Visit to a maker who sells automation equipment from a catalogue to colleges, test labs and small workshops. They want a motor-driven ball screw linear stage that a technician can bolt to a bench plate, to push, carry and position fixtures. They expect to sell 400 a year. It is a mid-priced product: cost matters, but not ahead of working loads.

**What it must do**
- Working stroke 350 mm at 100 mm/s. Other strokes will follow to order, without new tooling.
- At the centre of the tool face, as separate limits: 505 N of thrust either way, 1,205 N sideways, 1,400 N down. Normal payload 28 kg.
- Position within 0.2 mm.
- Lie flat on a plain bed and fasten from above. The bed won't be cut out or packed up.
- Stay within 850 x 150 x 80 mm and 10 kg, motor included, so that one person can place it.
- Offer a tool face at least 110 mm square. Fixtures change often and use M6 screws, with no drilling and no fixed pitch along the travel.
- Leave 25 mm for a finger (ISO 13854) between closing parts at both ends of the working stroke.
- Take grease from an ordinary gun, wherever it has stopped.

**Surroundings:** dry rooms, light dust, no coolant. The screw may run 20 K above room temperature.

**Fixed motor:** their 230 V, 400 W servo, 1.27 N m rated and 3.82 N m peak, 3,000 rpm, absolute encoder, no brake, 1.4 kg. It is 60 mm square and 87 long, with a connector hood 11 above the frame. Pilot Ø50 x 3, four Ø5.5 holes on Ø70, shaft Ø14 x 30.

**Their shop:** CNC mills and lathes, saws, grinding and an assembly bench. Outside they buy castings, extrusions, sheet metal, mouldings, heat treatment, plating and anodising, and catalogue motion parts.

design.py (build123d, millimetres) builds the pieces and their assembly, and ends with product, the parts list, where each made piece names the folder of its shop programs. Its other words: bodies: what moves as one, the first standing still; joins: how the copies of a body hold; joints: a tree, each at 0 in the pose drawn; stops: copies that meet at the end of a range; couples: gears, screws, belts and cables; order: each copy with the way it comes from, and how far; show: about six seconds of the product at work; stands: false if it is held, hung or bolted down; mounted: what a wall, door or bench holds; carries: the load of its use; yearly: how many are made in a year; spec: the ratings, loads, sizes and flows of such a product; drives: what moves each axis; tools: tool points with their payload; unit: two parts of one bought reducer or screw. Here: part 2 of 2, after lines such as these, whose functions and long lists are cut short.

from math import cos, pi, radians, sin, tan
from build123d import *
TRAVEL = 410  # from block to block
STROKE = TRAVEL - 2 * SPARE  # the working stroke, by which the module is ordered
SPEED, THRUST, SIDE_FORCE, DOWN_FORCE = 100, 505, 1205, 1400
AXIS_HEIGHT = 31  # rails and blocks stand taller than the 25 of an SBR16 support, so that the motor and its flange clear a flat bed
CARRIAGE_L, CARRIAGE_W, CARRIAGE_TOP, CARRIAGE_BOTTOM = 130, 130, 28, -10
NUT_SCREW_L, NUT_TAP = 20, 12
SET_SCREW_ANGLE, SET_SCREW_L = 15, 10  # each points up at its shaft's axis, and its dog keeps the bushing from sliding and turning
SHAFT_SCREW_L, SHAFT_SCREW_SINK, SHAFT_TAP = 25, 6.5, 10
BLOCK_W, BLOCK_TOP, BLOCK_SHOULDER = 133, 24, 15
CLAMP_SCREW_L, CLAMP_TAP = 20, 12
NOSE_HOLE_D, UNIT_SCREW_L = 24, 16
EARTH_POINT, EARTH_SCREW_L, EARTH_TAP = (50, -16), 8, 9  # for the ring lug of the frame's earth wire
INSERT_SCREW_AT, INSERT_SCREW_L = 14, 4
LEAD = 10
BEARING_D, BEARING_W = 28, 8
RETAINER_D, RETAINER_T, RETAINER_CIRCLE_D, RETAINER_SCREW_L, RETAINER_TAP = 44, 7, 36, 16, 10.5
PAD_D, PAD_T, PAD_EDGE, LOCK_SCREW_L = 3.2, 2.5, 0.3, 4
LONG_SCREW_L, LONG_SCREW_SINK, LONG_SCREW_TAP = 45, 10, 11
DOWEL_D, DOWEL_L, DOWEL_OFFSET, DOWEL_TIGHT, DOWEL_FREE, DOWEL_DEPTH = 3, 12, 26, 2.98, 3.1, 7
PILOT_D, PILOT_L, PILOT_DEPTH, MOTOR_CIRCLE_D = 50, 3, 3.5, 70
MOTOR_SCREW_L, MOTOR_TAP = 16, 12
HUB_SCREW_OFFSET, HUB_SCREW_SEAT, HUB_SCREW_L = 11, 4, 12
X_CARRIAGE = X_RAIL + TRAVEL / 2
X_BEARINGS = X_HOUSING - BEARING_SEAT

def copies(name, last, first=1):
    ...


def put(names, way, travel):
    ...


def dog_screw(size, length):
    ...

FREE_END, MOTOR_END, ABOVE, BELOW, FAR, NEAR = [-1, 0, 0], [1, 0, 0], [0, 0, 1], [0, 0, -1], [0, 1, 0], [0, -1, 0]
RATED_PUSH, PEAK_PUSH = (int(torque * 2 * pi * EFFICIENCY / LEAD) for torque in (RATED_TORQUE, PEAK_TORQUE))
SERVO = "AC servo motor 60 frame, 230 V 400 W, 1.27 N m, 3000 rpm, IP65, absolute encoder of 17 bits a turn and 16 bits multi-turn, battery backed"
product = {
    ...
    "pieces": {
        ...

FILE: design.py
        "Servo motor": {"bought": SERVO, "material": "aluminium", "finish": "#48484a paint", "grams": 1090},
        "Servo rotor": {"bought": SERVO, "material": "steel", "finish": "steel", "grams": 310},
        # The earth screw is locked by its washer, the others by medium threadlocker: M5 and M6 at 5.5 N m, M4 at 1.5, dogs without load
        "Shaft screw": {"bought": f"ISO4762 M5x{SHAFT_SCREW_L}", "finish": "zinc steel"},
        "Clamp screw": {"bought": f"ISO4762 M5x{CLAMP_SCREW_L}", "finish": "zinc steel"},
        "Nut screw": {"bought": f"ISO4762 M5x{NUT_SCREW_L}", "finish": "zinc steel"},
        "Housing screw": {"bought": f"ISO4762 M5x{LONG_SCREW_L}", "finish": "zinc steel"},
        "Flange screw": {"bought": f"ISO4762 M5x{LONG_SCREW_L}", "finish": "zinc steel"},
        "Motor screw": {"bought": f"ISO4762 M5x{MOTOR_SCREW_L}", "finish": "zinc steel"},
        "Flange bearing screw": {"bought": f"ISO4762 M6x{UNIT_SCREW_L}", "finish": "zinc steel"},
        "Retainer screw": {"bought": f"ISO4762 M4x{RETAINER_SCREW_L}"},
        "Hub screw": {"bought": f"ISO4762 M4x{HUB_SCREW_L}"},
        "Bushing set screw": dog_screw(4, SET_SCREW_L),
        "Locknut set screw": {"bought": f"ISO4026 M4x{LOCK_SCREW_L}"},
        "Insert set screw": dog_screw(3, INSERT_SCREW_L),
        "Earth screw": {"bought": f"ISO4762 M4x{EARTH_SCREW_L}", "finish": "zinc steel"},
        "Earth washer": {"bought": "serrated lock washer DIN 6798 A 4.3", "material": "spring steel", "finish": "zinc steel", "grams": 0.15},
        "Dowel": {"bought": f"ISO2338 {DOWEL_D}x{DOWEL_L}"},
    },
    "bodies": {
        "frame": copies("Support rail", 2),
        "carriage": ["Carriage-1", "Ball nut-1", "Grease nipple-1", *copies("Ball return", 3), *copies("Nut wiper", 2), *copies("Nut screw", 6),
                     *copies("Ball bushing", 4), *copies("Bushing set screw", 4), *copies("Shaft wiper", 4)],
        "screw": ["Ball screw-1", "Flange bearing ring-1", *copies("Bearing inner ring", 2), *copies("Spacer sleeve", 2), "Locknut-1", "Lock pad-1",
                  "Locknut set screw-1", "Parallel key-1", "Screw hub-1", "Spider-1", "Motor hub-1", *copies("Hub screw", 2), "Servo rotor-1",
                  "Insert set screw-1"],
    },
    "joins": [
        *[[block, shaft_copy, "clamp"] for block in ("Free-end block-1", "Motor-end block-1") for shaft_copy in copies("Guide shaft", 2)],
        ["Screw hub-1", "Ball screw-1", "clamp"], ["Motor hub-1", "Servo rotor-1", "clamp"],
        ["Sealing ring-1", "Motor-end block-1", "press"], ["Sealing ring-2", "Bearing retainer-1", "press"],
        *[[wiper_copy, "Carriage-1", "press"] for wiper_copy in copies("Shaft wiper", 4)],
        ["Dowel-1", "Motor-end block-1", "press"], ["Dowel-2", "Coupling housing-1", "press"], ["Dowel-3", "Motor-end block-1", "press"],
    ],
    "joints": [
        {"name": "X", "type": "slide", "on": "frame", "moves": "carriage", "at": [X_CARRIAGE + CARRIAGE_L / 2, 0, AXIS_HEIGHT], "axis": [1, 0, 0],
         "range": [-TRAVEL / 2, TRAVEL / 2]},  # from stop to stop: the working stroke and the spare at each end
        {"name": "screw", "type": "hinge", "on": "frame", "moves": "screw", "at": [X_BEARINGS + BEARING_W, 0, AXIS_HEIGHT], "axis": [1, 0, 0]},
    ],
    "stops": [{"joint": "X", "at": -TRAVEL / 2, "between": ["Carriage-1", "Free-end block-1"]},
              {"joint": "X", "at": TRAVEL / 2, "between": ["Carriage-1", "Motor-end block-1"]}],
    "couples": [{"follows": "screw", "drive": "X", "ratio": -360 / LEAD, "between": ["Ball screw-1", "Ball nut-1"], "unit": True}],
    # Rated and peak are what motor and screw can give; the drive's torque limit keeps the push to the module's own limit
    "drives": [{"joint": "X", "by": ["Servo motor-1", "Servo rotor-1"], "rated": RATED_PUSH, "peak": PEAK_PUSH, "speed": SPEED, "brake": False}],
    "tools": [{"on": "Carriage-1", "at": [X_CARRIAGE + CARRIAGE_L / 2, 0, AXIS_HEIGHT + CARRIAGE_TOP], "payload_kg": 28}],
    "carries": [{"on": ["Carriage-1"], "newtons": DOWN_FORCE}],
    "stands": False,
    "mounted": copies("Support rail", 2),
    "order": [
        {"group": "far guide", "steps": [{"put": ["Support rail-1"]}, put("Guide shaft-1", ABOVE, 20), put(copies("Shaft screw", 4), BELOW, 30)]},
        {"group": "near guide", "steps": [{"put": ["Support rail-2"]}, put("Guide shaft-2", ABOVE, 20), put(copies("Shaft screw", 8, 5), BELOW, 30)]},
        {"put": ["@far guide"]},
        put("@near guide", ABOVE, 50),  # the two guides stand side by side on the bench until the carriage joins them
        {"group": "carriage", "steps": [
            {"put": ["Carriage-1"]},
            put(copies("Ball bushing", 2), FREE_END, 60), put(copies("Ball bushing", 4, 3), MOTOR_END, 60),
            *[put(copies("Bushing set screw", last, last - 1), [0, side, -tan(radians(SET_SCREW_ANGLE))], 15) for last, side in ((2, 1), (4, -1))],
            put(copies("Shaft wiper", 2), FREE_END, 15), put(copies("Shaft wiper", 4, 3), MOTOR_END, 15),
            put(["Ball screw-1", "Ball nut-1", *copies("Ball return", 3), *copies("Nut wiper", 2)], FREE_END, 400),
            put(copies("Nut screw", 6), FREE_END, 30), put("Grease nipple-1", FAR, 20)]},
        put("@carriage", FREE_END, 620),
        put("Spacer sleeve-1", MOTOR_END, 70),
        {"group": "fixed bearing", "steps": [
            {"put": ["Motor-end block-1"]}, put(["Dowel-1", "Dowel-3"], MOTOR_END, 15), put("Sealing ring-1", MOTOR_END, 25),
            put(["Bearing inner ring-1", "Bearing outer ring-1"], MOTOR_END, 25), put(["Bearing inner ring-2", "Bearing outer ring-2"], MOTOR_END, 20),
            {"group": "retainer", "steps": [{"put": ["Bearing retainer-1"]}, put("Sealing ring-2", FREE_END, 15)]},
            put("@retainer", MOTOR_END, 15), put(copies("Retainer screw", 4), MOTOR_END, 25)]},
        put("@fixed bearing", MOTOR_END, 70),
        put(copies("Clamp screw", 4, 3), ABOVE, 35),
        put("Spacer sleeve-2", MOTOR_END, 45), put(["Locknut-1", "Lock pad-1"], MOTOR_END, 35), put("Locknut set screw-1", ABOVE, 20),
        put("Free-end block-1", FREE_END, 45), put(copies("Clamp screw", 2), ABOVE, 35),
        put(["Flange bearing housing-1", "Flange bearing ring-1"], FREE_END, 25), put(copies("Flange bearing screw", 2), FREE_END, 30),
        put("Insert set screw-1", BELOW, 25),
        put("Parallel key-1", NEAR, 70), put("Screw hub-1", MOTOR_END, 25), put("Hub screw-1", ABOVE, 35), put("Spider-1", MOTOR_END, 20),
        {"group": "motor mount", "steps": [
            {"put": ["Coupling housing-1"]}, put("Dowel-2", MOTOR_END, 15), put("Motor flange-1", MOTOR_END, 15), put(copies("Flange screw", 4), FREE_END, 60)]},
        put("@motor mount", MOTOR_END, 75), put(copies("Housing screw", 4), MOTOR_END, 95),
        # The hub is clamped on the bench, flush with the motor's shaft; with both clamp screws upright, its jaws face the spider's gaps
        {"group": "motor", "steps": [{"put": ["Servo motor-1", "Servo rotor-1"]}, put("Motor hub-1", FREE_END, 25), put("Hub screw-2", ABOVE, 35)]},
        put("@motor", MOTOR_END, 50), put(copies("Motor screw", 4), MOTOR_END, 105),
        put("Earth washer-1", MOTOR_END, 50), put("Earth screw-1", MOTOR_END, 60),
    ],
    "show": [{"move": {"X": to}, "seconds": way / SPEED, "steady": True} for to, way in ((STROKE / 2, STROKE / 2), (-STROKE / 2, STROKE), (0, STROKE / 2))],
    "spec": {
        "grams": 8700, "size": [760, BLOCK_W, None], "volts": 230, "watts": 400, "mates": [["Motor flange-1", f"PCD {MOTOR_CIRCLE_D}"]],
        "work": [{"drive": "X", "by": "motor", "out": "X", "travel": STROKE, "newtons": THRUST, "rated": RATED_PUSH}],
        "loads": [{"on": "Carriage-1", "newtons": newtons, "way": way, "at": [X_CARRIAGE + CARRIAGE_L / 2, 0, AXIS_HEIGHT + CARRIAGE_TOP]}
                  for newtons, way in ((THRUST, MOTOR_END), (THRUST, FREE_END), (SIDE_FORCE, FAR), (DOWN_FORCE, BELOW))],
    },
}
